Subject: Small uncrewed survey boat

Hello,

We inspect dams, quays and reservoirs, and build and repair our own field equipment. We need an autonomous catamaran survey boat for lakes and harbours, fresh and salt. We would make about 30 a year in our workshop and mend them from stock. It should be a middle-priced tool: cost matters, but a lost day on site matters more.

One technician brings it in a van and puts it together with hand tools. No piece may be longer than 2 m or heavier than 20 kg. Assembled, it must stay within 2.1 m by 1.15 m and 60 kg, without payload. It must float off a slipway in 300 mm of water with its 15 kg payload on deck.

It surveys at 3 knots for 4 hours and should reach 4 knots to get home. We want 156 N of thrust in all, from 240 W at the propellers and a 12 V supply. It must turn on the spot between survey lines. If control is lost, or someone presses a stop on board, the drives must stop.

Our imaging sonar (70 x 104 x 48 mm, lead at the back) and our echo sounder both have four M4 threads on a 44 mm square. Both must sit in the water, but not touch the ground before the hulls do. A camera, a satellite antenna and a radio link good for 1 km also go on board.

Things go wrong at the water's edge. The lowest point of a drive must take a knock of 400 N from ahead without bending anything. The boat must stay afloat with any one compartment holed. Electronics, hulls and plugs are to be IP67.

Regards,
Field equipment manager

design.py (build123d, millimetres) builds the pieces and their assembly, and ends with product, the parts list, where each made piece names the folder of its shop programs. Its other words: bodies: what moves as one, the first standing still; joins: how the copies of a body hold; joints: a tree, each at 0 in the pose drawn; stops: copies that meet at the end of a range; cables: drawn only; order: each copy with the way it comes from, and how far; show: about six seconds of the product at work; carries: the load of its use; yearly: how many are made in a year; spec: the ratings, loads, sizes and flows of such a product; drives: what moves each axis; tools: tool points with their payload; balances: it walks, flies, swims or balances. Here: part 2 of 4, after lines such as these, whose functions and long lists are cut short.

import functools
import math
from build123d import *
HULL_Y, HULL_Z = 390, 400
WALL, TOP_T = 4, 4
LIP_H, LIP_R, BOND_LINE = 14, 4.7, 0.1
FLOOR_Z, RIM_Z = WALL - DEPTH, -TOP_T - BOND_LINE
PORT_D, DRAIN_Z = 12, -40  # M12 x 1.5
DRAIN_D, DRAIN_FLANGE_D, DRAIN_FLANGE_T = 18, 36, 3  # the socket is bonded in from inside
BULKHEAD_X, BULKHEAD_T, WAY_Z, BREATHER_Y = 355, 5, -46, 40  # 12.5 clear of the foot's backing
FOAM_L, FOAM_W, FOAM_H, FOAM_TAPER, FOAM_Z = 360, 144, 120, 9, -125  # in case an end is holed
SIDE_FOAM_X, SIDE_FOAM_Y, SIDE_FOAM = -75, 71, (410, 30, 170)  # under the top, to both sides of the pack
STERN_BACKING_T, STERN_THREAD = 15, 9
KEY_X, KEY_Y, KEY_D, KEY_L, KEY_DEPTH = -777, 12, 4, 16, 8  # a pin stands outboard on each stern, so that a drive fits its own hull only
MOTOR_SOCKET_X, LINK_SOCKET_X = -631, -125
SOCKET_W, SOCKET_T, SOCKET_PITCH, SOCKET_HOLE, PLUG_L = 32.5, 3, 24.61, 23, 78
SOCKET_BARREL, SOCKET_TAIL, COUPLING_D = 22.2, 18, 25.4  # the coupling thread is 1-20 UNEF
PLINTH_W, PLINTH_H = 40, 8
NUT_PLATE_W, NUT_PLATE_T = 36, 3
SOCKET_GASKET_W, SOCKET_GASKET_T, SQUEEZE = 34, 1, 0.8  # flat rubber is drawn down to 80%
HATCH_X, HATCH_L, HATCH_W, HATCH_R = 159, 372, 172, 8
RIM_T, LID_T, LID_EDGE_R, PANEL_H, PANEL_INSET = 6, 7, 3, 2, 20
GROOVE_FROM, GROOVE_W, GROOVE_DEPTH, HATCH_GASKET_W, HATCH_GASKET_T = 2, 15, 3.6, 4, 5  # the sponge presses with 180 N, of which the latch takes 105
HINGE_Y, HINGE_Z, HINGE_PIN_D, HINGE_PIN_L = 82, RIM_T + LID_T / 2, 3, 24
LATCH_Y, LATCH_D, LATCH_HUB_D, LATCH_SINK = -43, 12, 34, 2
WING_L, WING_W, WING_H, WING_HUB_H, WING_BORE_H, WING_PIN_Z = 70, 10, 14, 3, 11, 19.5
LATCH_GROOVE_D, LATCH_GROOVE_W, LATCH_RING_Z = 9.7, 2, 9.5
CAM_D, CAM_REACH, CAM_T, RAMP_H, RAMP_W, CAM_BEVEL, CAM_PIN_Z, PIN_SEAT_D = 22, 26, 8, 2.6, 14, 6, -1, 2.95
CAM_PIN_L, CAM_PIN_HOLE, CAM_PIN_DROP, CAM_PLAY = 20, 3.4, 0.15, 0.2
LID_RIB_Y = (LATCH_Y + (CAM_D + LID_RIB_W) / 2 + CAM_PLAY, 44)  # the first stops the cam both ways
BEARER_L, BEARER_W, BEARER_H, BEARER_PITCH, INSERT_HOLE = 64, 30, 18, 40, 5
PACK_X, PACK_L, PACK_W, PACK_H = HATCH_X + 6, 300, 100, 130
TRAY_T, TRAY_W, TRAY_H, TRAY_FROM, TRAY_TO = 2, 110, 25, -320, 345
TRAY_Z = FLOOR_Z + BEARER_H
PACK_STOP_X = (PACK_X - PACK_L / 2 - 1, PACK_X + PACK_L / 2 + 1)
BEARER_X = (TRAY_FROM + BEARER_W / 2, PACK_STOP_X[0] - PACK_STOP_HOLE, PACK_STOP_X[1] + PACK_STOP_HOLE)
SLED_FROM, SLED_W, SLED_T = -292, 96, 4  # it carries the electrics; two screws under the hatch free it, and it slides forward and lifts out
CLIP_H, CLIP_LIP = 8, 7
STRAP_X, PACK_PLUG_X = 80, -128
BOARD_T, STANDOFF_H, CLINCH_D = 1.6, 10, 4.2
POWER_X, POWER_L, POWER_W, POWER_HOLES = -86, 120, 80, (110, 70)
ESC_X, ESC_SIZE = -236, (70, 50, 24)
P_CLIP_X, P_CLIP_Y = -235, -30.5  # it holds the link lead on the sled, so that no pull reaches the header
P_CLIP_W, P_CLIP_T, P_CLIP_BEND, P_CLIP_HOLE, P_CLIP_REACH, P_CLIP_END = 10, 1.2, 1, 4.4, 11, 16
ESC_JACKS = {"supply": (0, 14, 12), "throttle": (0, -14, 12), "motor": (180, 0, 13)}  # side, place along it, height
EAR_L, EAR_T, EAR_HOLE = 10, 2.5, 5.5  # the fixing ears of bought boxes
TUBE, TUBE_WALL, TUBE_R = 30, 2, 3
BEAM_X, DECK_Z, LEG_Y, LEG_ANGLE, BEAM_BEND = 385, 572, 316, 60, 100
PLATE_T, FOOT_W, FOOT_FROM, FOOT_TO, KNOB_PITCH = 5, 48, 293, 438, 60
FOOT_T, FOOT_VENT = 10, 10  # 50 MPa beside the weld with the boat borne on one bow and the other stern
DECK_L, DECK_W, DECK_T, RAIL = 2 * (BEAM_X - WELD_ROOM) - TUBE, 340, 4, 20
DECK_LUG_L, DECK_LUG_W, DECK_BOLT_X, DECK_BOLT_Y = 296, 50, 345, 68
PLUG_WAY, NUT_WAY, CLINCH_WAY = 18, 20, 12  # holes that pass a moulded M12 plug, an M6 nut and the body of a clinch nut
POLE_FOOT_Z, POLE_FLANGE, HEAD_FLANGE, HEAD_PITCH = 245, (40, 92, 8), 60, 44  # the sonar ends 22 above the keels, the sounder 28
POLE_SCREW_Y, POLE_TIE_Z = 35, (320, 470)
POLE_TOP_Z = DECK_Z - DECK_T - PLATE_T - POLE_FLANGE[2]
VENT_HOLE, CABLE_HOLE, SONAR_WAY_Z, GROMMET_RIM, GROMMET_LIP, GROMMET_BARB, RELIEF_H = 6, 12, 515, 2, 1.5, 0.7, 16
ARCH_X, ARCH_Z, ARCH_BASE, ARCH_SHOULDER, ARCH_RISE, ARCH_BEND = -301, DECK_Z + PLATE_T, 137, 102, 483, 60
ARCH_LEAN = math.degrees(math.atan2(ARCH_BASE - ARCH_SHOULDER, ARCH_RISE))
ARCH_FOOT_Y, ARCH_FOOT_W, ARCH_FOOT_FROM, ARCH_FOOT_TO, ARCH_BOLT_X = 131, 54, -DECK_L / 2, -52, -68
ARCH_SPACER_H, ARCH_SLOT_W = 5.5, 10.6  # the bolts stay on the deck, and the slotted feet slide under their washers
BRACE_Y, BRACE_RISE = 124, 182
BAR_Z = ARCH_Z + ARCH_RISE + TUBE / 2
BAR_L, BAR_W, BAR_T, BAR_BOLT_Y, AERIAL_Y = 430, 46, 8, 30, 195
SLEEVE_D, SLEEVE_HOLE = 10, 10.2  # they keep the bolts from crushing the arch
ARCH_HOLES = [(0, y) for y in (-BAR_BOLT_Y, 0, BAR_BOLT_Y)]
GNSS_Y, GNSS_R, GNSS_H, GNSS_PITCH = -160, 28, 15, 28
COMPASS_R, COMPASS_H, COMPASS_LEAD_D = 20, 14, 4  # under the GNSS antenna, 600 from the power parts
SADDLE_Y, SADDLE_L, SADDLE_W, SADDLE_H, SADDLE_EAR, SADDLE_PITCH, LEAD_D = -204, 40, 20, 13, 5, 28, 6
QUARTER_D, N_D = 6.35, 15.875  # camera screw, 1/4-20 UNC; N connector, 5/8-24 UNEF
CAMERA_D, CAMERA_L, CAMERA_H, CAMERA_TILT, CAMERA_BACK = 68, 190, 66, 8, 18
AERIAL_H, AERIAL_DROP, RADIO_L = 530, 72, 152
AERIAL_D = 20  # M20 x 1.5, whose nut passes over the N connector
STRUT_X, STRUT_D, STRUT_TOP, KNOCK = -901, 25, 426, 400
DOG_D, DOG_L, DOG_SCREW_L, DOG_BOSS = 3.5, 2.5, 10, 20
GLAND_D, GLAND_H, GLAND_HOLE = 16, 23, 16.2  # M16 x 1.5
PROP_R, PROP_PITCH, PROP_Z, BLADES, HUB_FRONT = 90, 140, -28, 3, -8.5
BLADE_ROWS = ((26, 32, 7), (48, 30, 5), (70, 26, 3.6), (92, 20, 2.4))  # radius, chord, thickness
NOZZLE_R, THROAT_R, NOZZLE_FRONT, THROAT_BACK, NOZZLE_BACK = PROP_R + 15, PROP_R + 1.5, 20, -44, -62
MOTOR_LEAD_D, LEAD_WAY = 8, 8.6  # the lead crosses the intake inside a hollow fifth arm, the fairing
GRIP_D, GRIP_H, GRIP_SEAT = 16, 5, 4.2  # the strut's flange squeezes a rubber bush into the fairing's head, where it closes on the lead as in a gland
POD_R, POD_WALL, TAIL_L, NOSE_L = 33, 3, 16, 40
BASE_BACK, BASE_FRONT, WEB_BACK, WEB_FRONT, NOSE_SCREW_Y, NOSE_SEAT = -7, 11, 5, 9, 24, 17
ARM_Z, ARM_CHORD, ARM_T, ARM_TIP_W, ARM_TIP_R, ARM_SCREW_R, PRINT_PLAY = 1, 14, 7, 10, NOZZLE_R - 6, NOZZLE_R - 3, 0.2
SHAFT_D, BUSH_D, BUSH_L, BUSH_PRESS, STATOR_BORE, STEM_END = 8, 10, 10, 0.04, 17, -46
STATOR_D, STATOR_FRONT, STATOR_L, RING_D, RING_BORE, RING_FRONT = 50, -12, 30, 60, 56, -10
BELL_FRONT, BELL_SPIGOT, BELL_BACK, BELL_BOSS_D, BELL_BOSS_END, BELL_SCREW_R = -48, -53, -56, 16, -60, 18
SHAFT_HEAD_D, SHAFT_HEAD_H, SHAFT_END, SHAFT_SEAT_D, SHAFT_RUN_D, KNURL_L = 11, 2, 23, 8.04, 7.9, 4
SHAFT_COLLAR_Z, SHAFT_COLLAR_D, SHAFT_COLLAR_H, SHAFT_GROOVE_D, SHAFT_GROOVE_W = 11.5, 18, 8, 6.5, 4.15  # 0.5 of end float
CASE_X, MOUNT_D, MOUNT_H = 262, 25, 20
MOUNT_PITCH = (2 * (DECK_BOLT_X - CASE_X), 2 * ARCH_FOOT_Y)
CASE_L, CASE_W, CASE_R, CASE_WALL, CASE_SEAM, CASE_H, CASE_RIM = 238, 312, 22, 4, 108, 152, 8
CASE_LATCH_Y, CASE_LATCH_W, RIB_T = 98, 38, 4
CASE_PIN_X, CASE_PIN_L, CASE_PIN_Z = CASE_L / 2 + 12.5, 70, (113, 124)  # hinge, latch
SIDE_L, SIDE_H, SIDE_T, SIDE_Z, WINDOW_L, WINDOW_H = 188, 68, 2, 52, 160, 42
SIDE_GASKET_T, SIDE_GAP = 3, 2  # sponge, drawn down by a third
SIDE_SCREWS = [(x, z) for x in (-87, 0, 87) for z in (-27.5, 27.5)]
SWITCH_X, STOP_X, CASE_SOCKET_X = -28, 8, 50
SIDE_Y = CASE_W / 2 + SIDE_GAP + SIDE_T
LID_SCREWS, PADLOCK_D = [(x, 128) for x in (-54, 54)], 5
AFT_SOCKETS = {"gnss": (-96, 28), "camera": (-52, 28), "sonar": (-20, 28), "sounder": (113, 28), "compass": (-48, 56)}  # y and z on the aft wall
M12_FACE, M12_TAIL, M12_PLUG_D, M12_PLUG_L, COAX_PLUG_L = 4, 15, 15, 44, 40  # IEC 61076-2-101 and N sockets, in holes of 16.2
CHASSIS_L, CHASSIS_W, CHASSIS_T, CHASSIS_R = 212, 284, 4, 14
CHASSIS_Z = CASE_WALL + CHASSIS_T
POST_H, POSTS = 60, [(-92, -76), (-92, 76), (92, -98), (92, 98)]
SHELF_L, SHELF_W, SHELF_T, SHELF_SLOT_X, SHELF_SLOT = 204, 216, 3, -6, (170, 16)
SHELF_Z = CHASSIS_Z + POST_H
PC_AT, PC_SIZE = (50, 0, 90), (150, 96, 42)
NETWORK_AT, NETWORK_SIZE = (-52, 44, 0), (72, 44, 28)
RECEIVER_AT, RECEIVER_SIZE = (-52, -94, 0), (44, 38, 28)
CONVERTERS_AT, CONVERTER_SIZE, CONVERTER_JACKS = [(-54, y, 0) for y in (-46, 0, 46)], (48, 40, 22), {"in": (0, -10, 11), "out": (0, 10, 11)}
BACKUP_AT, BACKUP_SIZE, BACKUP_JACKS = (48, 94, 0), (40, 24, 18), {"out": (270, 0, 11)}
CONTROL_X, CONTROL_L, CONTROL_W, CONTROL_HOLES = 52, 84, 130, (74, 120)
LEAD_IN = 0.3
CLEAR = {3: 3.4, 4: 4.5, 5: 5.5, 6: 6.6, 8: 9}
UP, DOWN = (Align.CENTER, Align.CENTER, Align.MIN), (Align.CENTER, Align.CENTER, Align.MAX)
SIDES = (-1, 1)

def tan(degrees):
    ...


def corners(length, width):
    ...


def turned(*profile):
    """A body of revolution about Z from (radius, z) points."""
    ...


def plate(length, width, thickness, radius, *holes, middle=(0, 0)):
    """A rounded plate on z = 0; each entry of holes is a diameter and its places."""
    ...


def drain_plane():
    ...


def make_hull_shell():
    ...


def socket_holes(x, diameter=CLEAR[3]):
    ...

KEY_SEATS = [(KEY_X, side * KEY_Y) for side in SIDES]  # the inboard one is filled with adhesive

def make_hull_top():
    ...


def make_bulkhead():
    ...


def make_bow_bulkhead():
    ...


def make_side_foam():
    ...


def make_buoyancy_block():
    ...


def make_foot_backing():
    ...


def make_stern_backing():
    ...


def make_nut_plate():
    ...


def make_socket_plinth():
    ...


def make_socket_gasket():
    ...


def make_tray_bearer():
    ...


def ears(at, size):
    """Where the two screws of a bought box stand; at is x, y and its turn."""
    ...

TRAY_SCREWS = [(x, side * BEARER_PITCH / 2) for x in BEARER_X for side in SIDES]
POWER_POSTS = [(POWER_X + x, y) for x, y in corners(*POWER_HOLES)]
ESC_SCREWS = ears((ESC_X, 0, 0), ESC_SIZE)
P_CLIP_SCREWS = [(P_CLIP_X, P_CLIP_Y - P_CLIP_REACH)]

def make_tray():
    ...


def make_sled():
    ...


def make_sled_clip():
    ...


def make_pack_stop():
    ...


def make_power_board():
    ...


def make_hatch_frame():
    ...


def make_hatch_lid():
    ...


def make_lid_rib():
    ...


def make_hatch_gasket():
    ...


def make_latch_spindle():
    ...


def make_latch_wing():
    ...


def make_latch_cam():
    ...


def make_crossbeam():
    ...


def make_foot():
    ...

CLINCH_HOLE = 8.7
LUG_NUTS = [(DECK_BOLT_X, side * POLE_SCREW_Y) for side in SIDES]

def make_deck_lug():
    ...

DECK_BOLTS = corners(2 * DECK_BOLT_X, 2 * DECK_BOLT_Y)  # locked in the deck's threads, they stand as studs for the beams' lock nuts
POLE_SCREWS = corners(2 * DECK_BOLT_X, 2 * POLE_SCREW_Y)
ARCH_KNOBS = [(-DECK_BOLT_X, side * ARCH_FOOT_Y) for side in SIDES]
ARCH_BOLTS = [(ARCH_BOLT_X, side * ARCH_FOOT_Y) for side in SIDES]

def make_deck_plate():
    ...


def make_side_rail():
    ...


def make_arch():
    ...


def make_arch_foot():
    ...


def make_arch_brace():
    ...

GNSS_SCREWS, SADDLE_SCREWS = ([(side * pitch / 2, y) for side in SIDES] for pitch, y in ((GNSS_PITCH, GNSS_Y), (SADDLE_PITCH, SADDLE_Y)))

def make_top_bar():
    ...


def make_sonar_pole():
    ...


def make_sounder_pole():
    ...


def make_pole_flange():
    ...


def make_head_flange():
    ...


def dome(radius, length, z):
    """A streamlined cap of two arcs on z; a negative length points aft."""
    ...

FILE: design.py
def make_nose_cone():
    screws = [(0, side * NOSE_SCREW_Y, BASE_FRONT) for side in SIDES]
    with BuildPart() as room:
        add(dome(POD_R - POD_WALL, NOSE_L - POD_WALL, BASE_FRONT))
        with Locations(*screws):
            Cylinder(7, NOSE_L, align=UP, mode=Mode.SUBTRACT)
    with BuildPart() as cone:
        add(dome(POD_R, NOSE_L, BASE_FRONT))
        add(turned((POD_R - 2 + PRINT_PLAY, WEB_FRONT + PRINT_PLAY), (POD_R, WEB_FRONT + PRINT_PLAY), (POD_R, BASE_FRONT), (POD_R - 2 + PRINT_PLAY, BASE_FRONT)))
        add(room.part, mode=Mode.SUBTRACT)
        with Locations(*screws):
            Cylinder(CLEAR[3] / 2, NOSE_L, align=UP, mode=Mode.SUBTRACT)
            with Locations((0, 0, NOSE_SEAT - BASE_FRONT)):
                Cylinder(3.2, NOSE_L, align=UP, mode=Mode.SUBTRACT)
    return cone.part


BELL_SCREWS = [(BELL_SCREW_R, 0), (0, BELL_SCREW_R), (-BELL_SCREW_R, 0), (0, -BELL_SCREW_R)]
FLUSH_D, FLUSH_HOLES = 5, corners(26, 26)  # the propeller drives cooling water through them, over the stator
HUB_BACK = BELL_BACK - POD_WALL


@functools.cache
def make_left_propeller():
    with BuildPart() as blade:
        for radius, chord, thickness in BLADE_ROWS:
            with BuildSketch(Plane((radius, 0, PROP_Z), x_dir=(0, 1, 0), z_dir=(1, 0, 0))):
                Ellipse(chord / 2, thickness / 2, rotation=-math.degrees(math.atan2(PROP_PITCH, 2 * math.pi * radius)))
        loft()
        Cylinder(PROP_R, 200, mode=Mode.INTERSECT)
    with BuildPart() as prop:
        with Locations((0, 0, HUB_BACK)):
            Cylinder(POD_R, HUB_FRONT - HUB_BACK, align=UP)
        add(dome(POD_R, -TAIL_L, HUB_BACK))  # the tail turns with the hub, so four screws free the propeller astern
        with PolarLocations(0, BLADES):
            add(blade.part)
        with Locations((0, 0, BELL_BACK)):
            Cylinder(RING_D / 2 + 0.3, -BELL_BACK, align=UP, mode=Mode.SUBTRACT)
            Cylinder(BELL_BOSS_D / 2 + PRINT_PLAY, 14, mode=Mode.SUBTRACT)
            with Locations(*BELL_SCREWS):
                Cylinder(CLEAR[3] / 2, 10, mode=Mode.SUBTRACT)
                with Locations((0, 0, -POD_WALL)):
                    Cylinder(3.3, TAIL_L, align=DOWN, mode=Mode.SUBTRACT)
            with Locations(*FLUSH_HOLES):
                Cylinder(FLUSH_D / 2, 2 * (TAIL_L + POD_WALL), mode=Mode.SUBTRACT)
    return prop.part


def make_right_propeller():
    with BuildPart() as prop:
        add(make_left_propeller())
        mirror(about=Plane.XZ, mode=Mode.REPLACE)
    return prop.part


BELL_D, BELL_SPIGOT_D = RING_D - 0.5, RING_BORE - 0.1


def make_rotor_bell():
    with BuildPart() as bell:
        add(turned((SHAFT_D / 2 + LEAD_IN, BELL_FRONT), (SHAFT_D / 2, BELL_FRONT - LEAD_IN), (SHAFT_D / 2, BELL_BOSS_END), (BELL_BOSS_D / 2 - 0.5, BELL_BOSS_END), (BELL_BOSS_D / 2, BELL_BOSS_END + 0.5), (BELL_BOSS_D / 2, BELL_BACK), (BELL_D / 2, BELL_BACK), (BELL_D / 2, BELL_SPIGOT), (BELL_SPIGOT_D / 2, BELL_SPIGOT), (BELL_SPIGOT_D / 2, BELL_FRONT - 0.5), (BELL_SPIGOT_D / 2 - 0.5, BELL_FRONT)))
        with Locations(*BELL_SCREWS):
            Cylinder(1.5, 200, mode=Mode.SUBTRACT)
        with Locations(*FLUSH_HOLES):
            Cylinder(FLUSH_D / 2, 200, mode=Mode.SUBTRACT)
    return bell.part


SET_SCREW_Z = SHAFT_COLLAR_Z + SHAFT_COLLAR_H / 2


def make_rotor_shaft():
    run, low, high, head = SHAFT_RUN_D / 2, SET_SCREW_Z - SHAFT_GROOVE_W / 2, SET_SCREW_Z + SHAFT_GROOVE_W / 2, BELL_BOSS_END - SHAFT_HEAD_H
    return turned((0, head), (SHAFT_HEAD_D / 2, head), (SHAFT_HEAD_D / 2, BELL_BOSS_END), (SHAFT_SEAT_D / 2, BELL_BOSS_END), (SHAFT_SEAT_D / 2, BELL_FRONT - 1), (run, BELL_FRONT - 0.5), (run, low), (SHAFT_GROOVE_D / 2, low), (SHAFT_GROOVE_D / 2, high), (run, high), (run, SHAFT_END - 0.5), (run - 0.5, SHAFT_END), (1.25, SHAFT_END), (0, SHAFT_END - 1.25))


def make_shaft_collar():
    with BuildPart() as collar:
        Cylinder(SHAFT_COLLAR_D / 2, SHAFT_COLLAR_H, align=UP)
        chamfer(collar.edges().group_by(Axis.Z)[-1], 0.5)
        with Locations(Rot(180, 0, 0)):
            CounterSinkHole(SHAFT_D / 2, SHAFT_D / 2 + LEAD_IN, counter_sink_angle=90)
        with Locations((0, 0, SHAFT_COLLAR_H / 2)):
            Cylinder(2, SHAFT_COLLAR_D, rotation=(0, 90, 0), align=UP, mode=Mode.SUBTRACT)
    return collar.part


def stator_slots():
    with BuildSketch(Plane.XY.offset(STATOR_FRONT)) as slots:
        with PolarLocations(0, 12, 15):
            Polygon((12, -1.2), (22.5, -4), (22.5, 4), (12, 1.2), align=None)
    return slots.sketch


def make_motor_stator():
    with BuildPart() as core:
        add(turned((STATOR_BORE / 2, STATOR_FRONT), (STATOR_BORE / 2, STATOR_FRONT - STATOR_L), (STATOR_D / 2, STATOR_FRONT - STATOR_L), (STATOR_D / 2, STATOR_FRONT)))
        extrude(stator_slots(), amount=STATOR_L, dir=(0, 0, -1), mode=Mode.SUBTRACT)
    return core.part


LEAD_R = 22


def make_motor_winding():
    with BuildPart() as winding:
        extrude(stator_slots(), amount=STATOR_L, dir=(0, 0, -1))
        for z in (STATOR_FRONT, STATOR_FRONT - STATOR_L - 3):
            add(turned((11.5, z), (23.5, z), (23.5, z + 3), (11.5, z + 3)))
        with Locations((LEAD_R, 0, STATOR_FRONT + 3)):  # the potted splice to the lead
            Box(10, 10, 13.5, align=(Align.MAX, Align.CENTER, Align.MIN))
    return winding.part


def make_motor_rotor():
    with BuildPart() as ring:
        add(turned((RING_BORE / 2, BELL_SPIGOT), (RING_D / 2, BELL_SPIGOT), (RING_D / 2, RING_FRONT), (RING_BORE / 2, RING_FRONT)))
        with BuildSketch(Plane.XY.offset(STATOR_FRONT)):  # fourteen magnets
            with PolarLocations(STATOR_D / 2 + 0.6, 14):
                Rectangle(3, 9, align=(Align.MIN, Align.CENTER))
        extrude(amount=-STATOR_L)
    return ring.part


def make_bush():
    return turned((SHAFT_D / 2, 1), (SHAFT_D / 2, 1 - BUSH_L), (BUSH_D / 2 - 0.4, 1 - BUSH_L), ((BUSH_D + BUSH_PRESS) / 2, 1.8 - BUSH_L), ((BUSH_D + BUSH_PRESS) / 2, 0), (7.5, 0), (7.5, 1))


# Case

def case_ribs(profile, places, width=RIB_T):
    with BuildPart() as ribs:
        for y in places:
            with BuildSketch(*[Plane.XZ.offset(side * y) for side in SIDES]):
                Polygon(*profile, align=None)
            extrude(amount=width / 2, both=True)
    return ribs.part


LATCH_RIBS = [CASE_LATCH_Y + way * (CASE_LATCH_W + RIB_T + 1) / 2 for way in SIDES]
RIBS = [LATCH_RIBS[0] - 12, *LATCH_RIBS, LATCH_RIBS[1] + 12]
HANDLE_X, HANDLE_Y, HANDLE_Z, HANDLE_PIN_L, VALVE_D, VALVE_Z = CASE_L / 2 + 8, 48, 80, 18, 10, 72


def pin_holes(*places, play=0):
    """Bores along y for the case's 3 mm pins, at (x, z)."""
    with BuildPart() as bores:
        with BuildSketch(Plane.XZ):
            with Locations(*places):
                Circle(1.5 + play / 2)
        extrude(amount=CASE_LATCH_Y + CASE_PIN_L / 2 + RIB_T, both=True)
    return bores.part


def padlock_ears(height):
    """At both fore corners, up or down from the seam."""
    rim, side = CASE_L / 2 + 2 * CASE_RIM, CASE_W / 2 + CASE_RIM
    with BuildPart() as pair:
        with BuildSketch(Plane.XY.offset(CASE_SEAM)):
            with Locations(*[(rim - 20, way * (side - 18)) for way in SIDES]):
                RectangleRounded(40, 36, 12)
            RectangleRounded(CASE_L + 2 * CASE_RIM - 1, CASE_W + 2 * CASE_RIM - 1, CASE_R + CASE_RIM, mode=Mode.SUBTRACT)
            with Locations(*[(rim - 6, way * (side - 12)) for way in SIDES], *[(rim - 4.5, way * (side - 23)) for way in SIDES]):
                Circle(PADLOCK_D / 2, mode=Mode.SUBTRACT)
        extrude(amount=height)
    return pair.part


def make_case_base():
    face = CASE_L / 2
    with BuildPart() as base:
        with BuildSketch():
            RectangleRounded(CASE_L, CASE_W, CASE_R)
        extrude(amount=CASE_SEAM)
        fillet(base.edges().group_by(Axis.Z)[0], 10)
        with BuildSketch(Plane.XY.offset(CASE_SEAM)):
            RectangleRounded(CASE_L + 2 * CASE_RIM, CASE_W + 2 * CASE_RIM, CASE_R + CASE_RIM)
        extrude(amount=-CASE_RIM)
        add(padlock_ears(-RIB_T))
        add(case_ribs([(face - 1, 12), (face + 8, 24), (face + 16, 60), (face + 16, CASE_SEAM), (face - 1, CASE_SEAM)], RIBS))
        add(case_ribs([(1 - face, 48), (1 - face, CASE_SEAM), (-face - 16, CASE_SEAM), (-face - 16, 84)], RIBS))
        add(case_ribs([(face - 1, 58), (face + 16, 68), (face + 16, CASE_SEAM), (face - 1, CASE_SEAM)], [HANDLE_Y - 9]) - pin_holes((HANDLE_X, HANDLE_Z)))
        knuckle = [(7, -CASE_RIM), (7, 0), (8.5, 0), (8.5, 6.5), (11, 9), (14, 9), (16, 7), (16, -4), (12, -CASE_RIM)]
        add(case_ribs([(-face - x, CASE_SEAM + z) for x, z in knuckle], [CASE_LATCH_Y], CASE_LATCH_W) - pin_holes((-CASE_PIN_X, CASE_PIN_Z[0]), play=0.1))
        with Locations(Plane.YZ.offset(face) * Pos(0, VALVE_Z)):
            Cylinder(VALVE_D / 2, 2 * CASE_WALL + 2, mode=Mode.SUBTRACT)
        with BuildSketch(Plane.XY.offset(CASE_WALL)):
            RectangleRounded(CASE_L - 2 * CASE_WALL, CASE_W - 2 * CASE_WALL, CASE_R - CASE_WALL)
        room = extrude(amount=CASE_SEAM, mode=Mode.PRIVATE)
        add(room.fillet(6, room.edges().group_by(Axis.Z)[0]), mode=Mode.SUBTRACT)
        with BuildSketch(Plane.XZ):
            with Locations((0, SIDE_Z)):
                RectangleRounded(WINDOW_L, WINDOW_H, 4)
                with Locations(*SIDE_SCREWS):
                    Circle(CLEAR[3] / 2)
        extrude(amount=CASE_W, both=True, mode=Mode.SUBTRACT)
        with BuildSketch(Plane.YZ):
            with Locations(*AFT_SOCKETS.values()):
                Circle(GLAND_HOLE / 2)
        extrude(amount=-CASE_L, mode=Mode.SUBTRACT)
        with Locations(*corners(*MOUNT_PITCH)):
            Cylinder(CLEAR[6] / 2, CASE_WALL, align=UP, mode=Mode.SUBTRACT)
    return base.part


SEAL_W, SEAL_BEAD_W, SEAL_LIP = 3, 4.6, 0.6  # the seal's bead lies behind lips in the lid's groove


def case_seal(width, height, above=0):
    with BuildPart() as ring:
        with BuildSketch(Plane.XY.offset(CASE_SEAM + above)):
            RectangleRounded(CASE_L + 4 + width, CASE_W + 4 + width, CASE_R + 2 + width / 2)
            RectangleRounded(CASE_L + 4 - width, CASE_W + 4 - width, CASE_R + 2 - width / 2, mode=Mode.SUBTRACT)
        extrude(amount=height)
    return ring.part


def make_case_seal():
    with BuildPart() as seal:
        add(case_seal(SEAL_W, 3.8))
        add(case_seal(SEAL_BEAD_W, 1.4, SEAL_LIP))
    return seal.part


def make_case_lid():
    face, low = CASE_L / 2, CASE_SEAM + 0.6
    rib = [(face - 44, CASE_H - 1), (face - 20, CASE_H - 14), (face - 2, low), (face + 14.5, low), (face + 16, low + 1.5), (face + 16, CASE_H - 22), (face + 9, CASE_H - 8), (face - 6, CASE_H + 2), (face - 36, CASE_H + 2)]
    with BuildPart() as lid:
        with BuildSketch(Plane.XY.offset(CASE_SEAM)):
            RectangleRounded(CASE_L, CASE_W, CASE_R)
        extrude(amount=CASE_H - CASE_SEAM)
        fillet(lid.edges().group_by(Axis.Z)[-1], 16)
        with BuildSketch(Plane.XY.offset(CASE_SEAM)):
            RectangleRounded(CASE_L + 2 * CASE_RIM, CASE_W + 2 * CASE_RIM, CASE_R + CASE_RIM)
        extrude(amount=CASE_RIM)
        add(padlock_ears(RIB_T))
        add(case_ribs(rib, RIBS))
        add(case_ribs([(-x, z) for x, z in rib], RIBS))
        add(case_ribs([(20 - face, CASE_H - 1), (face - 20, CASE_H - 1), (face - 20, CASE_H + 1.5), (20 - face, CASE_H + 1.5)], LATCH_RIBS[:1]))
        with BuildSketch(Plane.XY.offset(CASE_SEAM)):
            RectangleRounded(CASE_L - 2 * CASE_WALL, CASE_W - 2 * CASE_WALL, CASE_R - CASE_WALL)
        room = extrude(amount=CASE_H - CASE_SEAM - CASE_WALL, mode=Mode.PRIVATE)
        add(room.fillet(12, room.edges().group_by(Axis.Z)[-1]), mode=Mode.SUBTRACT)
        add(case_seal(SEAL_W, SEAL_LIP), mode=Mode.SUBTRACT)
        add(case_seal(SEAL_BEAD_W, 3.3 - SEAL_LIP, SEAL_LIP), mode=Mode.SUBTRACT)
        add(pin_holes((-CASE_PIN_X, CASE_PIN_Z[0]), (CASE_PIN_X, CASE_PIN_Z[1])), mode=Mode.SUBTRACT)
        with BuildSketch(Plane.XZ):
            with Locations(*LID_SCREWS):
                Circle(CLEAR[3] / 2)
        extrude(amount=CASE_W, mode=Mode.SUBTRACT)
        with BuildSketch(Plane.XY.offset(CASE_H)):  # recess for a label
            with Locations((-52, 0)):
                RectangleRounded(56, 80, 5)
        extrude(amount=-1, mode=Mode.SUBTRACT)
    return lid.part


def make_case_latch():
    rim = CASE_L / 2 + CASE_RIM
    above, below = CASE_SEAM + CASE_RIM, CASE_SEAM - CASE_RIM
    with BuildPart() as latch:
        with BuildSketch(Plane.XZ):
            Polygon((rim, below), (rim - 5, below), (rim - 5, below - 4), (rim + 1, below - 10), (rim + 3, 58), (rim + 8, 58), (rim + 8, above + 12), (rim + 4, above + 22), (rim, above + 22), align=None)
        extrude(amount=CASE_LATCH_W / 2, both=True)
        add(pin_holes((CASE_PIN_X, CASE_PIN_Z[1]), play=0.1), mode=Mode.SUBTRACT)
    return latch.part


def make_case_handle():
    with BuildPart() as handle:
        with BuildSketch(Plane.YZ.offset(CASE_L / 2)):
            with Locations((0, HANDLE_Z)):
                RectangleRounded(2 * HANDLE_Y + 14, 116, 16)
                RectangleRounded(2 * HANDLE_Y - 14, 76, 6, mode=Mode.SUBTRACT)
            with Locations((0, HANDLE_Z + 8)):
                Rectangle(CASE_W, CASE_H, align=(Align.CENTER, Align.MIN), mode=Mode.SUBTRACT)
        extrude(amount=15)
        fillet(handle.faces().sort_by(Axis.X)[-1].edges(), 3)
        add(pin_holes((HANDLE_X, HANDLE_Z)), mode=Mode.SUBTRACT)
    return handle.part


def make_case_valve():
    return turned((0, -CASE_WALL - 2), (VALVE_D / 2, -CASE_WALL - 2), (VALVE_D / 2, 0), (12, 0), (12, 7), (10, 9), (0, 9))


SIDE_HOLES = [(CLEAR[3], SIDE_SCREWS), (GLAND_HOLE, [(SWITCH_X, 0), (STOP_X, 0)]), *socket_holes(CASE_SOCKET_X)]


def make_side_panel():
    return plate(SIDE_L, SIDE_H, SIDE_T, 4, *SIDE_HOLES)


def make_panel_gasket():
    with BuildPart() as gasket:
        add(plate(SIDE_L, SIDE_H, SIDE_GASKET_T, 4, SIDE_HOLES[0]))
        with BuildSketch():
            RectangleRounded(WINDOW_L, WINDOW_H, 4)
        extrude(amount=SIDE_GASKET_T, mode=Mode.SUBTRACT)
    return gasket.part


def make_mount_gasket():
    with BuildPart() as gasket:
        with BuildSketch():
            Circle(MOUNT_D / 2)
            Circle(CLEAR[6] / 2, mode=Mode.SUBTRACT)
        extrude(amount=SOCKET_GASKET_T)
    return gasket.part


CHASSIS_SCREWS = ears(PC_AT, PC_SIZE) + ears(NETWORK_AT, NETWORK_SIZE) + ears(RECEIVER_AT, RECEIVER_SIZE)
SHELF_SCREWS = [place for at in CONVERTERS_AT for place in ears(at, CONVERTER_SIZE)] + ears(BACKUP_AT, BACKUP_SIZE)
CONTROL_POSTS = [(CONTROL_X + x, y) for x, y in corners(*CONTROL_HOLES)]
SINK_D = 9  # countersink for ISO 10642 M4


def make_chassis():
    with BuildPart() as chassis:
        add(plate(CHASSIS_L, CHASSIS_W, CHASSIS_T, CHASSIS_R, (CLEAR[6], corners(*MOUNT_PITCH)), (3, CHASSIS_SCREWS)))
        with Locations(*[Pos(x, y) * Rot(180, 0, 0) for x, y in POSTS]):
            CounterSinkHole(CLEAR[4] / 2, SINK_D / 2, counter_sink_angle=90)
    return chassis.part


def make_shelf():
    with BuildPart() as shelf:
        add(plate(SHELF_L, SHELF_W, SHELF_T, 6, (CLEAR[4], POSTS), (3, SHELF_SCREWS), (CLINCH_D, CONTROL_POSTS)))
        with BuildSketch():
            with Locations((SHELF_SLOT_X, 0)):
                SlotOverall(*SHELF_SLOT, rotation=90)
        extrude(amount=SHELF_T, mode=Mode.SUBTRACT)
    return shelf.part


def make_control_board():
    return plate(CONTROL_L, CONTROL_W, BOARD_T, 3, (3.2, corners(*CONTROL_HOLES)))


# Bought units

def jack(size, side, along, height):
    """A socket in a box's side; its z points out."""
    return Rot(0, 0, side) * Pos(size[side // 90 % 2] / 2, along, height) * Rot(0, 90, 0)


def boxed(size, jacks, fins=0):
    """An electronics box with an ear at each end and keyed sockets."""
    length, width, height = size
    with BuildPart() as box:
        with BuildSketch():
            RectangleRounded(length, width, 3)
        extrude(amount=height)
        add(plate(length + 2 * EAR_L, 16, EAR_T, 3, (CLEAR[3], ears((0, 0, 0), size))))
        with Locations(*[jack(size, *place) for place in jacks.values()]):
            Box(9, 11, 5, align=DOWN, mode=Mode.SUBTRACT)
            Box(6, 3, 5, align=(Align.MAX, Align.CENTER, Align.MAX), mode=Mode.SUBTRACT)
        if fins:
            with Locations((0, 0, height)):
                with GridLocations(length / (fins + 1), 1, fins, 1):
                    Box(length / (fins + 1) / 2, width, 4, align=DOWN, mode=Mode.SUBTRACT)
    return box.part


def make_pack():
    with BuildPart() as pack:
        Box(PACK_L, PACK_W, PACK_H, align=UP)
        fillet(pack.edges(), 6)
        with Locations((PACK_PLUG_X, 0, PACK_H)):  # keyed socket
            Box(9, 17, 8, align=DOWN, mode=Mode.SUBTRACT)
        with BuildSketch(Plane.XZ):  # lifting handle
            with Locations((0, PACK_H)):
                RectangleRounded(110, 56, 10)
                RectangleRounded(98, 44, 5, mode=Mode.SUBTRACT)
        extrude(amount=10, both=True)
    return pack.part


def make_pack_plug():
    with BuildPart() as plug:
        Box(9.04, 17.04, 8, align=DOWN)
        Box(24, 20, 16, align=UP)
    return plug.part


def make_pack_strap():
    top = TRAY_T + PACK_H
    with BuildPart() as strap:
        with BuildSketch(Plane.YZ):
            inside = Polygon((-TRAY_W / 2, 0), (TRAY_W / 2, 0), (TRAY_W / 2, TRAY_H), (PACK_W / 2, top), (-PACK_W / 2, top), (-TRAY_W / 2, TRAY_H), align=None)
            offset(amount=1.5)
            add(inside, mode=Mode.SUBTRACT)
        extrude(amount=12.5, both=True)
    return strap.part


def make_socket():
    with BuildPart() as socket:
        add(plate(SOCKET_W, SOCKET_W, SOCKET_T, 4, socket_holes(0)[1]))
        add(turned((0, -SOCKET_TAIL), (SOCKET_BARREL / 2, -SOCKET_TAIL), (SOCKET_BARREL / 2, 0), (COUPLING_D / 2, 0), (COUPLING_D / 2, 15), (0, 15)))
    return socket.part


def make_plug():
    with BuildPart() as plug:
        add(turned((COUPLING_D / 2, 6), (15, 6), (15, 22), (12, 25), (12, 58), (10.5, 60), (12, 62), (12, 73), (9, PLUG_L), (0, PLUG_L), (0, 15), (COUPLING_D / 2, 15)))
        with Locations((0, 0, 14)):
            with PolarLocations(15.5, 12):
                Cylinder(1.3, 12, mode=Mode.SUBTRACT)
    return plug.part


def hexagon(across, height, bore):
    with BuildPart() as nut:
        with BuildSketch():
            RegularPolygon(across / 2, 6, major_radius=False)
            Circle(bore / 2, mode=Mode.SUBTRACT)
        extrude(amount=height)
    return nut.part


def make_gland():
    with BuildPart() as gland:
        add(turned((4.2, -10), (GLAND_D / 2, -10), (GLAND_D / 2, 0), (9, 0), (9, 17), (7.5, 21), (5.5, GLAND_H), (4.2, GLAND_H)))
        with Locations((0, 0, 0), (0, 0, 8)):
            add(hexagon(19, 6, GLAND_D))
    return gland.part


def make_sensor_socket():
    with BuildPart() as socket:
        add(turned((0, -M12_TAIL), (GLAND_D / 2, -M12_TAIL), (GLAND_D / 2, 0), (10, 0), (10, M12_FACE - 0.4), (9.6, M12_FACE), (6, M12_FACE), (6, -5), (0, -5)))
    return socket.part


def make_sensor_plug():
    radius = M12_PLUG_D / 2
    with BuildPart() as plug:
        add(turned((0, -5), (6, -5), (6, M12_FACE + 1), (radius, M12_FACE + 1), (radius, 15), (6, 16), (6.8, 17), (6.8, 32), (4.5, M12_PLUG_L), (0, M12_PLUG_L)))
        with Locations((0, 0, 10)):
            with PolarLocations(radius + 0.4, 12):
                Cylinder(0.9, 12, mode=Mode.SUBTRACT)
    return plug.part


def make_coax_socket():
    return turned((0, -M12_TAIL), (GLAND_D / 2, -M12_TAIL), (GLAND_D / 2, 0), (10, 0), (10, M12_FACE), (N_D / 2, M12_FACE), (N_D / 2, 15), (0, 15))


def make_coax_plug():
    return turned((N_D / 2, 6), (10, 6), (10, 22), (6, 24), (6, 32), (4, COAX_PLUG_L), (0, COAX_PLUG_L), (0, 15), (N_D / 2, 15))


def make_panel_switch():
    with BuildPart() as switch:
        add(turned((0, -26), (7, -26), (7, -9), (GLAND_D / 2, -9), (GLAND_D / 2, 0), (9, 0), (9, 10), (0, 10)))
        add(hexagon(21, 5, GLAND_D))
    return switch.part


def make_switch_cap():
    return turned((0, 10), (8, 10), (8, 20), (6, 23), (0, 23))


def make_vent():
    return turned((0, -11), (PORT_D / 2, -11), (PORT_D / 2, 0), (9, 0), (9, 4), (7, 6), (0, 6))


def make_drain_socket():
    bore, rim = PORT_D / 2, DRAIN_FLANGE_D / 2
    return turned((bore, -WALL), (DRAIN_D / 2 - 0.5, -WALL), (DRAIN_D / 2, 0.5 - WALL), (DRAIN_D / 2, 0), (rim, 0), (rim, 1.5), (rim - 6, DRAIN_FLANGE_T), (bore, DRAIN_FLANGE_T))


def make_drain_plug():
    with BuildPart() as plug:
        add(turned((0, -11), (PORT_D / 2, -11), (PORT_D / 2, 0), (11, 0), (10, 3), (0, 3)))
        with Locations((0, 0, 3)):
            Box(2, 14, 2, align=DOWN, mode=Mode.SUBTRACT)
    return plug.part


def make_rubber_mount():
    return turned((0, -18), (3, -18), (3, 0), (MOUNT_D / 2, 0), (MOUNT_D / 2, MOUNT_H), (3, MOUNT_H), (3, MOUNT_H - 8), (0, MOUNT_H - 8))


def camera_plane():
    return Plane((-CAMERA_BACK, 0, CAMERA_H), x_dir=(0, 1, 0), z_dir=(1, 0, -tan(CAMERA_TILT)))


def make_camera():
    radius = CAMERA_D / 2
    with BuildPart() as camera:
        with Locations(camera_plane()):
            add(turned((0, 0), (radius - 8, 0), (radius, 8), (radius, CAMERA_L - 26), (radius - 1, CAMERA_L - 25), (radius, CAMERA_L - 24), (radius, CAMERA_L), (radius - 6, CAMERA_L), (radius - 6, CAMERA_L - 6), (0, CAMERA_L - 6)))
        add(turned((QUARTER_D / 2, 0), (20, 0), (20, 5), (11, 9), (11, 16), (15, 19), (15, 28), (10, 31), (10, CAMERA_H - 20), (0, CAMERA_H - 20), (0, 11), (QUARTER_D / 2, 11)))
    return camera.part


def make_camera_shade():
    with BuildPart() as shade:
        with BuildSketch(camera_plane().offset(10)):
            Circle(CAMERA_D / 2 + 3)
            Circle(CAMERA_D / 2, mode=Mode.SUBTRACT)
            with Locations((0, -2)):
                Rectangle(2 * CAMERA_D, CAMERA_D, align=(Align.CENTER, Align.MAX), mode=Mode.SUBTRACT)
        extrude(amount=CAMERA_L + 10)
    return shade.part


def make_camera_window():
    with BuildPart() as window:
        with BuildSketch(camera_plane().offset(CAMERA_L - 6)):
            Circle(CAMERA_D / 2 - 6)
        extrude(amount=3)
    return window.part


def make_aerial():
    return turned((0, -AERIAL_DROP), (N_D / 2, -AERIAL_DROP), (N_D / 2, -14), (AERIAL_D / 2, -13), (AERIAL_D / 2, 0), (13, 0), (13, 33), (10, 36), (10, AERIAL_H - 22), (11.5, AERIAL_H - 22), (11.5, AERIAL_H - 2), (9.5, AERIAL_H), (0, AERIAL_H))


def make_radio():
    return turned((0, -RADIO_L), (14, -RADIO_L), (19.5, 5 - RADIO_L), (19.5, 38 - RADIO_L), (18, 40 - RADIO_L), (18, -8), (11, -4), (11, 10), (N_D / 2, 10), (N_D / 2, 0), (0, 0))

def make_gnss_antenna():
    with BuildPart() as antenna:
        with Locations((0, GNSS_Y)):
            Cylinder(GNSS_R, GNSS_H, align=UP)
        fillet(antenna.edges().group_by(Axis.Z)[-1], 6)
        with Locations(*GNSS_SCREWS):
            Cylinder(2, 10, align=UP, mode=Mode.SUBTRACT)
    return antenna.part


def make_compass():
    with BuildPart() as compass:
        with Locations((0, GNSS_Y)):
            Cylinder(COMPASS_R, COMPASS_H, align=DOWN)
        fillet(compass.edges().group_by(Axis.Z)[0], 2)
        with Locations(*GNSS_SCREWS):
            Cylinder(CLEAR[4] / 2, COMPASS_H, align=DOWN, mode=Mode.SUBTRACT)
    return compass.part


SONAR_SIZE, SONAR_LEAD_Z = (70, 104, 48), -18


def make_sonar_head():
    with BuildPart() as head:
        Box(*SONAR_SIZE, align=DOWN)
        fillet(head.edges().filter_by(Axis.Z), 16)
        fillet(head.edges().group_by(Axis.Z)[0], 6)
        with Locations(Plane((-SONAR_SIZE[0] / 2, 0, SONAR_LEAD_Z), z_dir=(-1, 0, 0))):  # the lead's moulded relief
            Cone(CABLE_HOLE / 2 - 0.2, CABLE_HOLE / 2 - 1.2, RELIEF_H, align=UP)
        with Locations(*corners(HEAD_PITCH, HEAD_PITCH)):
            Cylinder(2, 10, align=DOWN, mode=Mode.SUBTRACT)
    return head.part


def make_sounder():
    with BuildPart() as sounder:
        add(turned((0, -42), (24, -42), (28, -38), (28, -18), (38, -12), (38, 0), (CABLE_HOLE / 2 - 0.2, 0), (CABLE_HOLE / 2 - 1.2, RELIEF_H), (0, RELIEF_H)))
        with Locations(*corners(HEAD_PITCH, HEAD_PITCH)):
            Cylinder(2, 10, align=DOWN, mode=Mode.SUBTRACT)
    return sounder.part


def make_spare_plug():
    return turned((0, -62), (9, -62), (9, -44), (8, -42), (8, -16), (5, 0), (4, 0), (4, -30), (0, -30))


def grommet(hole, bore, grip, tail):
    """Pushed up into a hole through z = 0 to grip, where its barb springs out."""
    neck, rim = hole / 2, hole / 2 + GROMMET_RIM
    return turned((bore / 2, -GROMMET_LIP), (rim - 1, -GROMMET_LIP), (rim, 0), (neck, 0), (neck, grip), (neck + GROMMET_BARB, grip), (neck - 0.5, grip + GROMMET_LIP), (neck - 0.5, grip + tail), (bore / 2, grip + tail))


def make_strut_grommet():
    bore, neck = MOTOR_LEAD_D / 2, CABLE_HOLE / 2
    return turned((bore, -GRIP_H), (GRIP_D / 2, -GRIP_H), (GRIP_D / 2, 0), (neck, 0), (neck, GRIP_H - 1), (neck - 1, GRIP_H), (bore, GRIP_H))


P_CLIP_H = 2 * P_CLIP_T + 0.2


def make_lead_clip():
    """A P-clip: the lead runs along y, and the screw stands at +x."""
    loop, bend = (LEAD_D + P_CLIP_T) / 2, P_CLIP_BEND + P_CLIP_T / 2
    axis, upper = loop + P_CLIP_T / 2, P_CLIP_H - P_CLIP_T / 2
    fall = math.degrees(math.asin((axis - upper - bend) / (loop + bend)))
    knee = (loop + bend) * math.cos(math.radians(fall))
    with BuildPart() as clip:
        with BuildLine(Plane.XZ) as path:
            Line((P_CLIP_END, P_CLIP_T / 2), (0, P_CLIP_T / 2))
            CenterArc((0, axis), loop, -90, -270 - fall)
            CenterArc((knee, upper + bend), bend, 180 - fall, 90 + fall)
            Line((knee, upper), (P_CLIP_END, upper))
        with BuildSketch(Plane((P_CLIP_END, 0, P_CLIP_T / 2), x_dir=(0, 1, 0), z_dir=(-1, 0, 0))):
            Rectangle(P_CLIP_W, P_CLIP_T)
        sweep(path=path.line)
        with Locations((P_CLIP_REACH, 0)):
            Cylinder(P_CLIP_HOLE / 2, P_CLIP_W, mode=Mode.SUBTRACT)
        fillet(clip.edges().filter_by(Axis.Z).group_by(Axis.X)[-1], 4)
    return clip.part


def cable_tie(length, width):
    """A closed tie round a bundle of that size, with its head on the -y side."""
    with BuildPart() as tie:
        with BuildSketch():
            RectangleRounded(length + 2.4, width + 2.4, 3.2)
            with Locations((0, -width / 2 - 3)):
                Rectangle(7, 5)
            RectangleRounded(length, width, 2, mode=Mode.SUBTRACT)
        extrude(amount=2.4, both=True)
    return tie.part


def star_knob(diameter, height, hub, thread, stud):
    """DIN 6336, seated on z = 0."""
    with BuildPart() as knob:
        with BuildSketch(Plane.XY.offset(height / 2)) as star:
            Circle(diameter / 2)
            with PolarLocations(diameter * 0.56, 7):
                Circle(diameter * 0.15, mode=Mode.SUBTRACT)
            fillet(star.vertices(), diameter * 0.06)
        extrude(amount=height / 2)
        with Locations((0, 0, height - diameter * 0.9)):
            Sphere(diameter * 0.9, mode=Mode.INTERSECT)
        Cylinder(hub / 2, height / 2, align=UP)
        Cylinder(thread / 2, stud, align=DOWN)
    return knob.part


# Standard parts

def keyed(body, across, top, depth):
    with BuildPart() as screw:
        add(body)
        with BuildSketch(Plane.XY.offset(top)):
            RegularPolygon(across / 2, 6, major_radius=False)
        extrude(amount=-depth, mode=Mode.SUBTRACT)
    return screw.part


def shank(d, length):
    return [(0, -length), (0.38 * d, -length), (d / 2, 0.12 * d - length)]


def cap_screw(d, length):
    head, key = {3: (5.5, 2.5), 4: (7, 3), 5: (8.5, 4), 6: (10, 5), QUARTER_D: (9.5, 4.76)}[d]
    return keyed(turned(*shank(d, length), (d / 2, 0), (head / 2, 0), (head / 2, 0.9 * d), (0.45 * head, d), (0, d)), key, d, 0.55 * d)


def button_screw(d, length):
    head, height, key = {3: (5.7, 1.65, 2), 4: (7.6, 2.2, 2.5), 6: (10.5, 3.3, 4)}[d]
    return keyed(turned(*shank(d, length), (d / 2, 0), (head / 2, 0), (head / 2, 0.15 * height), (0.42 * head, 0.6 * height), (0.25 * head, height), (0, height)), key, height, 0.65 * height)


def sunk_screw(d, length):
    return keyed(turned(*shank(d, length), (d / 2, -0.62 * d), (1.12 * d, 0), (0, 0)), 2.5, 0, 1.8)


def make_dog_screw():
    return keyed(turned((0, 0), (DOG_D / 2, 0), (DOG_D / 2, DOG_L), (2.5, DOG_L + 0.7), (2.5, DOG_SCREW_L), (0, DOG_SCREW_L)), 2.5, DOG_SCREW_L, 3)


def tapping_screw(d, length):
    return turned((0, -length), (0.1 * d, -length), (d / 2, 0.8 * d - length), (d / 2, 0), (0.945 * d, 0), (0.945 * d, 0.48 * d), (0.62 * d, 0.83 * d), (0, 0.83 * d))


def lock_nut(d):
    across, flats, height = {3: (5.5, 2.4, 4), 6: (10, 5.2, 7)}[d]
    with BuildPart() as nut:
        add(hexagon(across, flats, d))
        add(turned((d / 2, flats), (0.47 * across, flats), (0.4 * across, height), (d / 2, height)))
    return nut.part


def ring(bore, outside, low, high):
    return turned((bore / 2, low), (outside / 2, low), (outside / 2, high), (bore / 2, high))


def clinch_nut(d):
    neck, body, height = CLINCH_HOLE, 11, 4
    return turned((d / 2, -0.9), (neck / 2, -0.9), (neck / 2, 0), (body / 2, 0), (body / 2, height), (d / 2, height))


def pin(d, length):
    return turned((0, 0), (0.4 * d, 0), (d / 2, 0.1 * d), (d / 2, length - 0.1 * d), (0.4 * d, length), (0, length))


def make_shelf_post():
    with BuildPart() as post:
        add(hexagon(7, POST_H, 4))
        with Locations((0, 0, POST_H / 2)):
            Cylinder(2, POST_H - 20)
    return post.part


def make_latch_ring():
    with BuildPart() as seal:
        Torus(5.5, 0.75)
    return seal.part


# Places

FLIP = Rot(180, 0, 0)
HULLS = [Pos(0, side * HULL_Y, HULL_Z) for side in SIDES]
HATCHES = [hull * Pos(HATCH_X, 0) for hull in HULLS]
LATCHES = [hatch * Pos(0, LATCH_Y) for hatch in HATCHES]
TRAYS = [hull * Pos(0, 0, TRAY_Z) for hull in HULLS]
SLEDS = [tray * Pos(0, 0, TRAY_T) for tray in TRAYS]
STERNS = [hull * Pos(STRUT_X, 0) for hull in HULLS]
STRUTS = [Pos(STRUT_X, side * HULL_Y) for side in SIDES]
PODS = [Plane((STRUT_X, side * HULL_Y, NOZZLE_R), x_dir=(0, 0, 1), z_dir=(1, 0, 0)).location for side in SIDES]
ENDS = [Rot(0, 0, 180), Rot(0, 0, 0)]  # aft, fore
BEAMS = [Pos(side * BEAM_X, 0, HULL_Z) for side in SIDES]
POLES = [Pos(side * DECK_BOLT_X, 0) for side in SIDES]
BAR = Pos(ARCH_X, 0, BAR_Z)
CASE_Z = DECK_Z + MOUNT_H + SOCKET_GASKET_T * SQUEEZE
CASE = Pos(CASE_X, 0, CASE_Z)
PANELS = [CASE * Plane((0, side * SIDE_Y, SIDE_Z), x_dir=(1, 0, 0), z_dir=(0, side, 0)).location for side in SIDES]
AFT_SEATS = [CASE * Plane((-CASE_L / 2, y, z), z_dir=(-1, 0, 0)).location for y, z in AFT_SOCKETS.values()]
SWITCHES = [PANELS[0] * Pos(x, 0) for x in (SWITCH_X, STOP_X)]
PANEL_SEATS = [PANELS[1] * Pos(x, 0) for x in (SWITCH_X, STOP_X)]
DATA_SEATS, SIGNAL_SEATS = AFT_SEATS[1:3] + PANEL_SEATS[:1], AFT_SEATS[3:] + PANEL_SEATS[1:]
BULKHEADS = [[hull * end * Plane.YZ.offset(BULKHEAD_X).location for hull in HULLS] for end in ENDS]
BREATHERS = [wall * Pos(BREATHER_Y, WAY_Z) * FLIP for walls in BULKHEADS for wall in walls]
LEAD_WAYS = [wall * Pos(0, WAY_Z) * FLIP for wall in BULKHEADS[0]]
DRAINS = [hull * drain_plane().location for hull in HULLS]
LID_SEATS = [CASE * Plane((x, -CASE_W / 2, z), z_dir=(0, -1, 0)).location for x, z in LID_SCREWS]
LUG_Z = DECK_Z - DECK_T - PLATE_T
MOTOR_SEATS = [hull * Pos(MOTOR_SOCKET_X, 0) for hull in HULLS]
LINK_SEATS = [hull * Pos(LINK_SOCKET_X, 0, PLINTH_H) for hull in HULLS] + [panel * Pos(CASE_SOCKET_X, 0) for panel in PANELS]
ON_GASKET = Pos(0, 0, SOCKET_GASKET_T * SQUEEZE)
SOCKET_SCREWS = [Pos(x, y, SOCKET_T) for x, y in corners(SOCKET_PITCH, SOCKET_PITCH)]
CHASSIS, SHELF = CASE * Pos(0, 0, CHASSIS_Z), CASE * Pos(0, 0, SHELF_Z + SHELF_T)
LEG = Pos(ARCH_X, -ARCH_BASE, ARCH_Z) * Rot(-ARCH_LEAN, 0, 0)  # up the arch's starboard leg
SPARE_AT = (BEAM_X + 28, 160, 420)
WASHER_T, NYLON_T, PAD_WASHER_T = 1.6, 0.8, 1


def at(places, *spots):
    """Each spot in each of the places."""
    return [place * (spot if isinstance(spot, Location) else Pos(*spot)) for place in places for spot in spots]


def copies(piece, places, *spots):
    return [place * piece for place in (at(places, *spots) if spots else places)]


def lifted(points, z, turn=Rot(0, 0, 0)):
    return [Pos(x, y, z) * turn for x, y in points]


def stood(place):
    return Pos(place[0], place[1]) * Rot(0, 0, place[2])


if __name__ == "__main__":
    assembly = Compound(children=[
        *copies(make_hull_shell(), HULLS),  # Hull shell
        *copies(make_hull_top(), HULLS),  # Hull top
        *copies(make_bulkhead(), BULKHEADS[0]),  # Bulkhead
        *copies(make_bow_bulkhead(), BULKHEADS[1]),  # Bow bulkhead
        *copies(make_side_foam(), HULLS, *[(SIDE_FOAM_X, side * SIDE_FOAM_Y, -TOP_T) for side in SIDES]),  # Side foam
        *copies(make_buoyancy_block(), HULLS, *[end * Pos(BULKHEAD_X + BULKHEAD_T, 0, FOAM_Z) for end in ENDS]),  # Buoyancy block
        *copies(make_foot_backing(), HULLS, *[(side * BEAM_X, 0, -TOP_T) for side in SIDES]),  # Foot backing
        *copies(make_stern_backing(), HULLS, (0, 0, -TOP_T - STERN_BACKING_T)),  # Stern backing
        *copies(pin(KEY_D, KEY_L), [hull * Pos(x, y, -TOP_T - KEY_DEPTH) for hull, (x, y) in zip(HULLS, KEY_SEATS)]),  # Key pin
        *copies(make_vent(), BREATHERS),  # Vent
        *copies(hexagon(18, 6, PORT_D), BREATHERS, Pos(0, 0, -BULKHEAD_T) * FLIP),  # Port nut
        *copies(make_drain_socket(), DRAINS, Pos(0, 0, -WALL - BOND_LINE) * FLIP),  # Drain socket
        *copies(make_drain_plug(), DRAINS),  # Drain plug
        *copies(make_tray_bearer(), HULLS, *[(x, 0, FLOOR_Z) for x in BEARER_X]),  # Tray bearer
        *copies(ring(4, INSERT_HOLE, -8, 0), TRAYS, *TRAY_SCREWS),  # Bearer insert
        *copies(make_tray(), TRAYS),  # Tray
        *copies(make_sled(), SLEDS),  # Sled
        *copies(make_sled_clip(), SLEDS),  # Sled clip
        *copies(make_pack_stop(), SLEDS, *[Pos(x, 0, z) * end for x, z, end in zip(PACK_STOP_X, (SLED_T, 0), ENDS)]),  # Pack stop
        *copies(cap_screw(4, 16), SLEDS, *lifted(TRAY_SCREWS[:2], CLIP_H), *lifted(TRAY_SCREWS[2:4], SLED_T + TRAY_T)),  # Sled screw
        *copies(cap_screw(4, 12), SLEDS, *lifted(TRAY_SCREWS[4:], TRAY_T)),  # Tray screw
        *copies(ring(3, CLINCH_D, 0, STANDOFF_H), at(SLEDS, *POWER_POSTS) + at([SHELF], *lifted(CONTROL_POSTS, -SHELF_T))),  # Standoff
        *copies(make_power_board(), SLEDS, (POWER_X, 0, STANDOFF_H)),  # Power board
        *copies(button_screw(3, 6), at(SLEDS, *lifted(POWER_POSTS, STANDOFF_H + BOARD_T)) + at([SHELF], *lifted(CONTROL_POSTS, STANDOFF_H + BOARD_T - SHELF_T))),  # Board screw
        *copies(boxed(ESC_SIZE, ESC_JACKS, 9), SLEDS, (ESC_X, 0, SLED_T)),  # Motor controller
        *copies(button_screw(3, 6), SLEDS, *lifted(ESC_SCREWS, SLED_T + EAR_T)),  # Controller screw
        *copies(make_lead_clip(), SLEDS, Pos(P_CLIP_X, P_CLIP_Y, SLED_T) * Rot(0, 0, -90)),  # Lead clip
        *copies(button_screw(4, 6), SLEDS, *lifted(P_CLIP_SCREWS, SLED_T + P_CLIP_H)),  # Clip screw
        *copies(make_pack(), TRAYS, (PACK_X, 0, TRAY_T)),  # Battery pack
        *copies(make_pack_plug(), TRAYS, (PACK_X + PACK_PLUG_X, 0, TRAY_T + PACK_H)),  # Pack plug
        *copies(make_pack_strap(), TRAYS, *[(PACK_X + side * STRAP_X, 0) for side in SIDES]),  # Pack strap
        *copies(make_hatch_frame(), HATCHES),  # Hatch frame
        *copies(make_hatch_gasket(), HATCHES, (0, 0, RIM_T - GROOVE_DEPTH)),  # Hatch gasket
        *copies(make_hatch_lid(), HATCHES),  # Hatch lid
        *copies(make_lid_rib(), HATCHES, *[(0, y, RIM_T) for y in LID_RIB_Y]),  # Lid rib
        *copies(pin(HINGE_PIN_D, HINGE_PIN_L), HATCHES, *[Pos(side * HATCH_L / 2, HINGE_Y, HINGE_Z) * Rot(0, -side * 90, 0) for side in SIDES]),  # Hinge pin
        *copies(make_latch_spindle(), LATCHES),  # Latch spindle
        *copies(make_latch_ring(), LATCHES, (0, 0, LATCH_RING_Z)),  # Latch O-ring
        *copies(make_latch_cam(), LATCHES),  # Latch cam
        *copies(make_latch_wing(), LATCHES),  # Latch wing
        *copies(pin(3, CAM_PIN_L), LATCHES, *[Pos(-CAM_PIN_L / 2, 0, z) * Rot(0, 90, 0) for z in (CAM_PIN_Z, WING_PIN_Z)]),  # Cam pin
        *copies(make_socket_plinth(), HULLS, (LINK_SOCKET_X, 0)),  # Socket plinth
        *copies(make_nut_plate(), at(HULLS, *[(x, 0, -TOP_T - NUT_PLATE_T) for x in (MOTOR_SOCKET_X, LINK_SOCKET_X)]) + at(PANELS, (CASE_SOCKET_X, 0, -SIDE_T - NUT_PLATE_T))),  # Nut plate
        *copies(make_socket_gasket(), MOTOR_SEATS + LINK_SEATS),  # Socket gasket
        *copies(make_socket(), MOTOR_SEATS, ON_GASKET),  # Motor socket
        *copies(make_socket(), LINK_SEATS, ON_GASKET),  # Link socket
        *copies(button_screw(3, 12), at(MOTOR_SEATS + LINK_SEATS[2:], ON_GASKET), *SOCKET_SCREWS),  # Socket screw
        *copies(button_screw(3, 20), at(LINK_SEATS[:2], ON_GASKET), *SOCKET_SCREWS),  # Plinth screw
        *copies(make_plug(), MOTOR_SEATS, ON_GASKET),  # Motor plug
        *copies(make_plug(), LINK_SEATS, ON_GASKET),  # Link plug
        *copies(make_crossbeam(), BEAMS, (0, 0, FOOT_T)),  # Crossbeam
        *copies(make_foot(), BEAMS, *ENDS),  # Foot
        *copies(star_knob(40, 26, 14, 8, 25), HULLS, *lifted(corners(2 * BEAM_X, KNOB_PITCH), FOOT_T)),  # Foot knob
        *copies(make_deck_lug(), ENDS, (0, 0, LUG_Z)),  # Deck lug
        *copies(clinch_nut(6), ENDS, *lifted(LUG_NUTS, DECK_Z - DECK_T)),  # Lug nut
        *copies(clinch_nut(6), lifted(ARCH_KNOBS, DECK_Z - DECK_T, FLIP)),  # Deck nut
        Pos(0, 0, DECK_Z - DECK_T) * make_deck_plate(),  # Deck plate-1
        *copies(make_side_rail(), [Pos(-DECK_L / 2, side * (DECK_W - RAIL) / 2, DECK_Z - DECK_T - RAIL / 2) * Rot(0, 90, 0) for side in SIDES]),  # Side rail
        *copies(ring(6.4, 18, 0, WASHER_T), lifted(DECK_BOLTS, DECK_Z) + lifted(ARCH_BOLTS, DECK_Z + ARCH_SPACER_H)),  # Deck washer
        *copies(ring(CLEAR[6], SLEEVE_D, 0, ARCH_SPACER_H), lifted(ARCH_BOLTS, DECK_Z)),  # Arch spacer
        *copies(button_screw(6, 25), lifted(DECK_BOLTS, DECK_Z + WASHER_T)),  # Deck bolt
        *copies(button_screw(6, 20), lifted(ARCH_BOLTS, DECK_Z + ARCH_SPACER_H + WASHER_T)),  # Arch bolt
        *copies(ring(6.4, 12, 0, WASHER_T), lifted(DECK_BOLTS, LUG_Z, FLIP) + lifted(POLE_SCREWS, POLE_TOP_Z, FLIP)),  # Frame washer
        *copies(lock_nut(6), lifted(DECK_BOLTS, LUG_Z - WASHER_T, FLIP)),  # Beam nut
        *copies(cap_screw(6, 20), lifted(POLE_SCREWS, POLE_TOP_Z - WASHER_T, FLIP)),  # Pole screw
        *copies(lock_nut(6), lifted(ARCH_BOLTS, DECK_Z - DECK_T, FLIP)),  # Arch nut
        *copies(make_pole_flange(), POLES, (0, 0, POLE_TOP_Z)),  # Pole flange
        POLES[0] * Pos(0, 0, POLE_FOOT_Z) * make_sounder_pole(),  # Sounder pole-1
        POLES[1] * Pos(0, 0, POLE_FOOT_Z) * make_sonar_pole(),  # Sonar pole-1
        POLES[0] * Pos(0, 0, DECK_Z) * FLIP * grommet(PLUG_WAY, 8, DECK_T, 15),  # Sounder grommet-1
        *copies(cable_tie(TUBE, TUBE + LEAD_D), POLES[1:], *[Pos(-LEAD_D / 2, 0, z) * Rot(0, 0, -90) for z in POLE_TIE_Z]),  # Pole tie
        *copies(make_head_flange(), POLES, (0, 0, POLE_FOOT_Z - PLATE_T)),  # Head flange
        POLES[0] * Pos(0, 0, POLE_FOOT_Z - PLATE_T) * make_sounder(),  # Echo sounder-1
        POLES[1] * Pos(0, 0, POLE_FOOT_Z - PLATE_T) * make_sonar_head(),  # Sonar head-1
        *copies(cap_screw(4, 12), POLES, *lifted(corners(HEAD_PITCH, HEAD_PITCH), POLE_FOOT_Z + NYLON_T)),  # Head screw
        *copies(ring(4.3, 9, 0, NYLON_T), POLES, *lifted(corners(HEAD_PITCH, HEAD_PITCH), POLE_FOOT_Z)),  # Head washer
        Pos(ARCH_X, 0, ARCH_Z) * make_arch(),  # Arch-1
        *copies(make_arch_foot(), [Pos(0, side * ARCH_FOOT_Y, DECK_Z) for side in SIDES]),  # Arch foot
        *copies(make_arch_brace(), [Pos(ARCH_X + (TUBE + BRACE_RISE) / 2, side * BRACE_Y, ARCH_Z + BRACE_RISE / 2) * Rot(0, -45, 0) for side in SIDES]),  # Arch brace
        *copies(star_knob(32, 21, 12, 6, 20), lifted(ARCH_KNOBS, ARCH_Z)),  # Arch knob
        BAR * make_top_bar(),  # Top bar-1
        *copies(ring(CLEAR[6], SLEEVE_D, -TUBE, -TUBE_WALL), [BAR], *ARCH_HOLES),  # Arch sleeve
        *copies(button_screw(6, 50), [BAR], *[(0, side * BAR_BOLT_Y, BAR_T) for side in SIDES]),  # Bar bolt
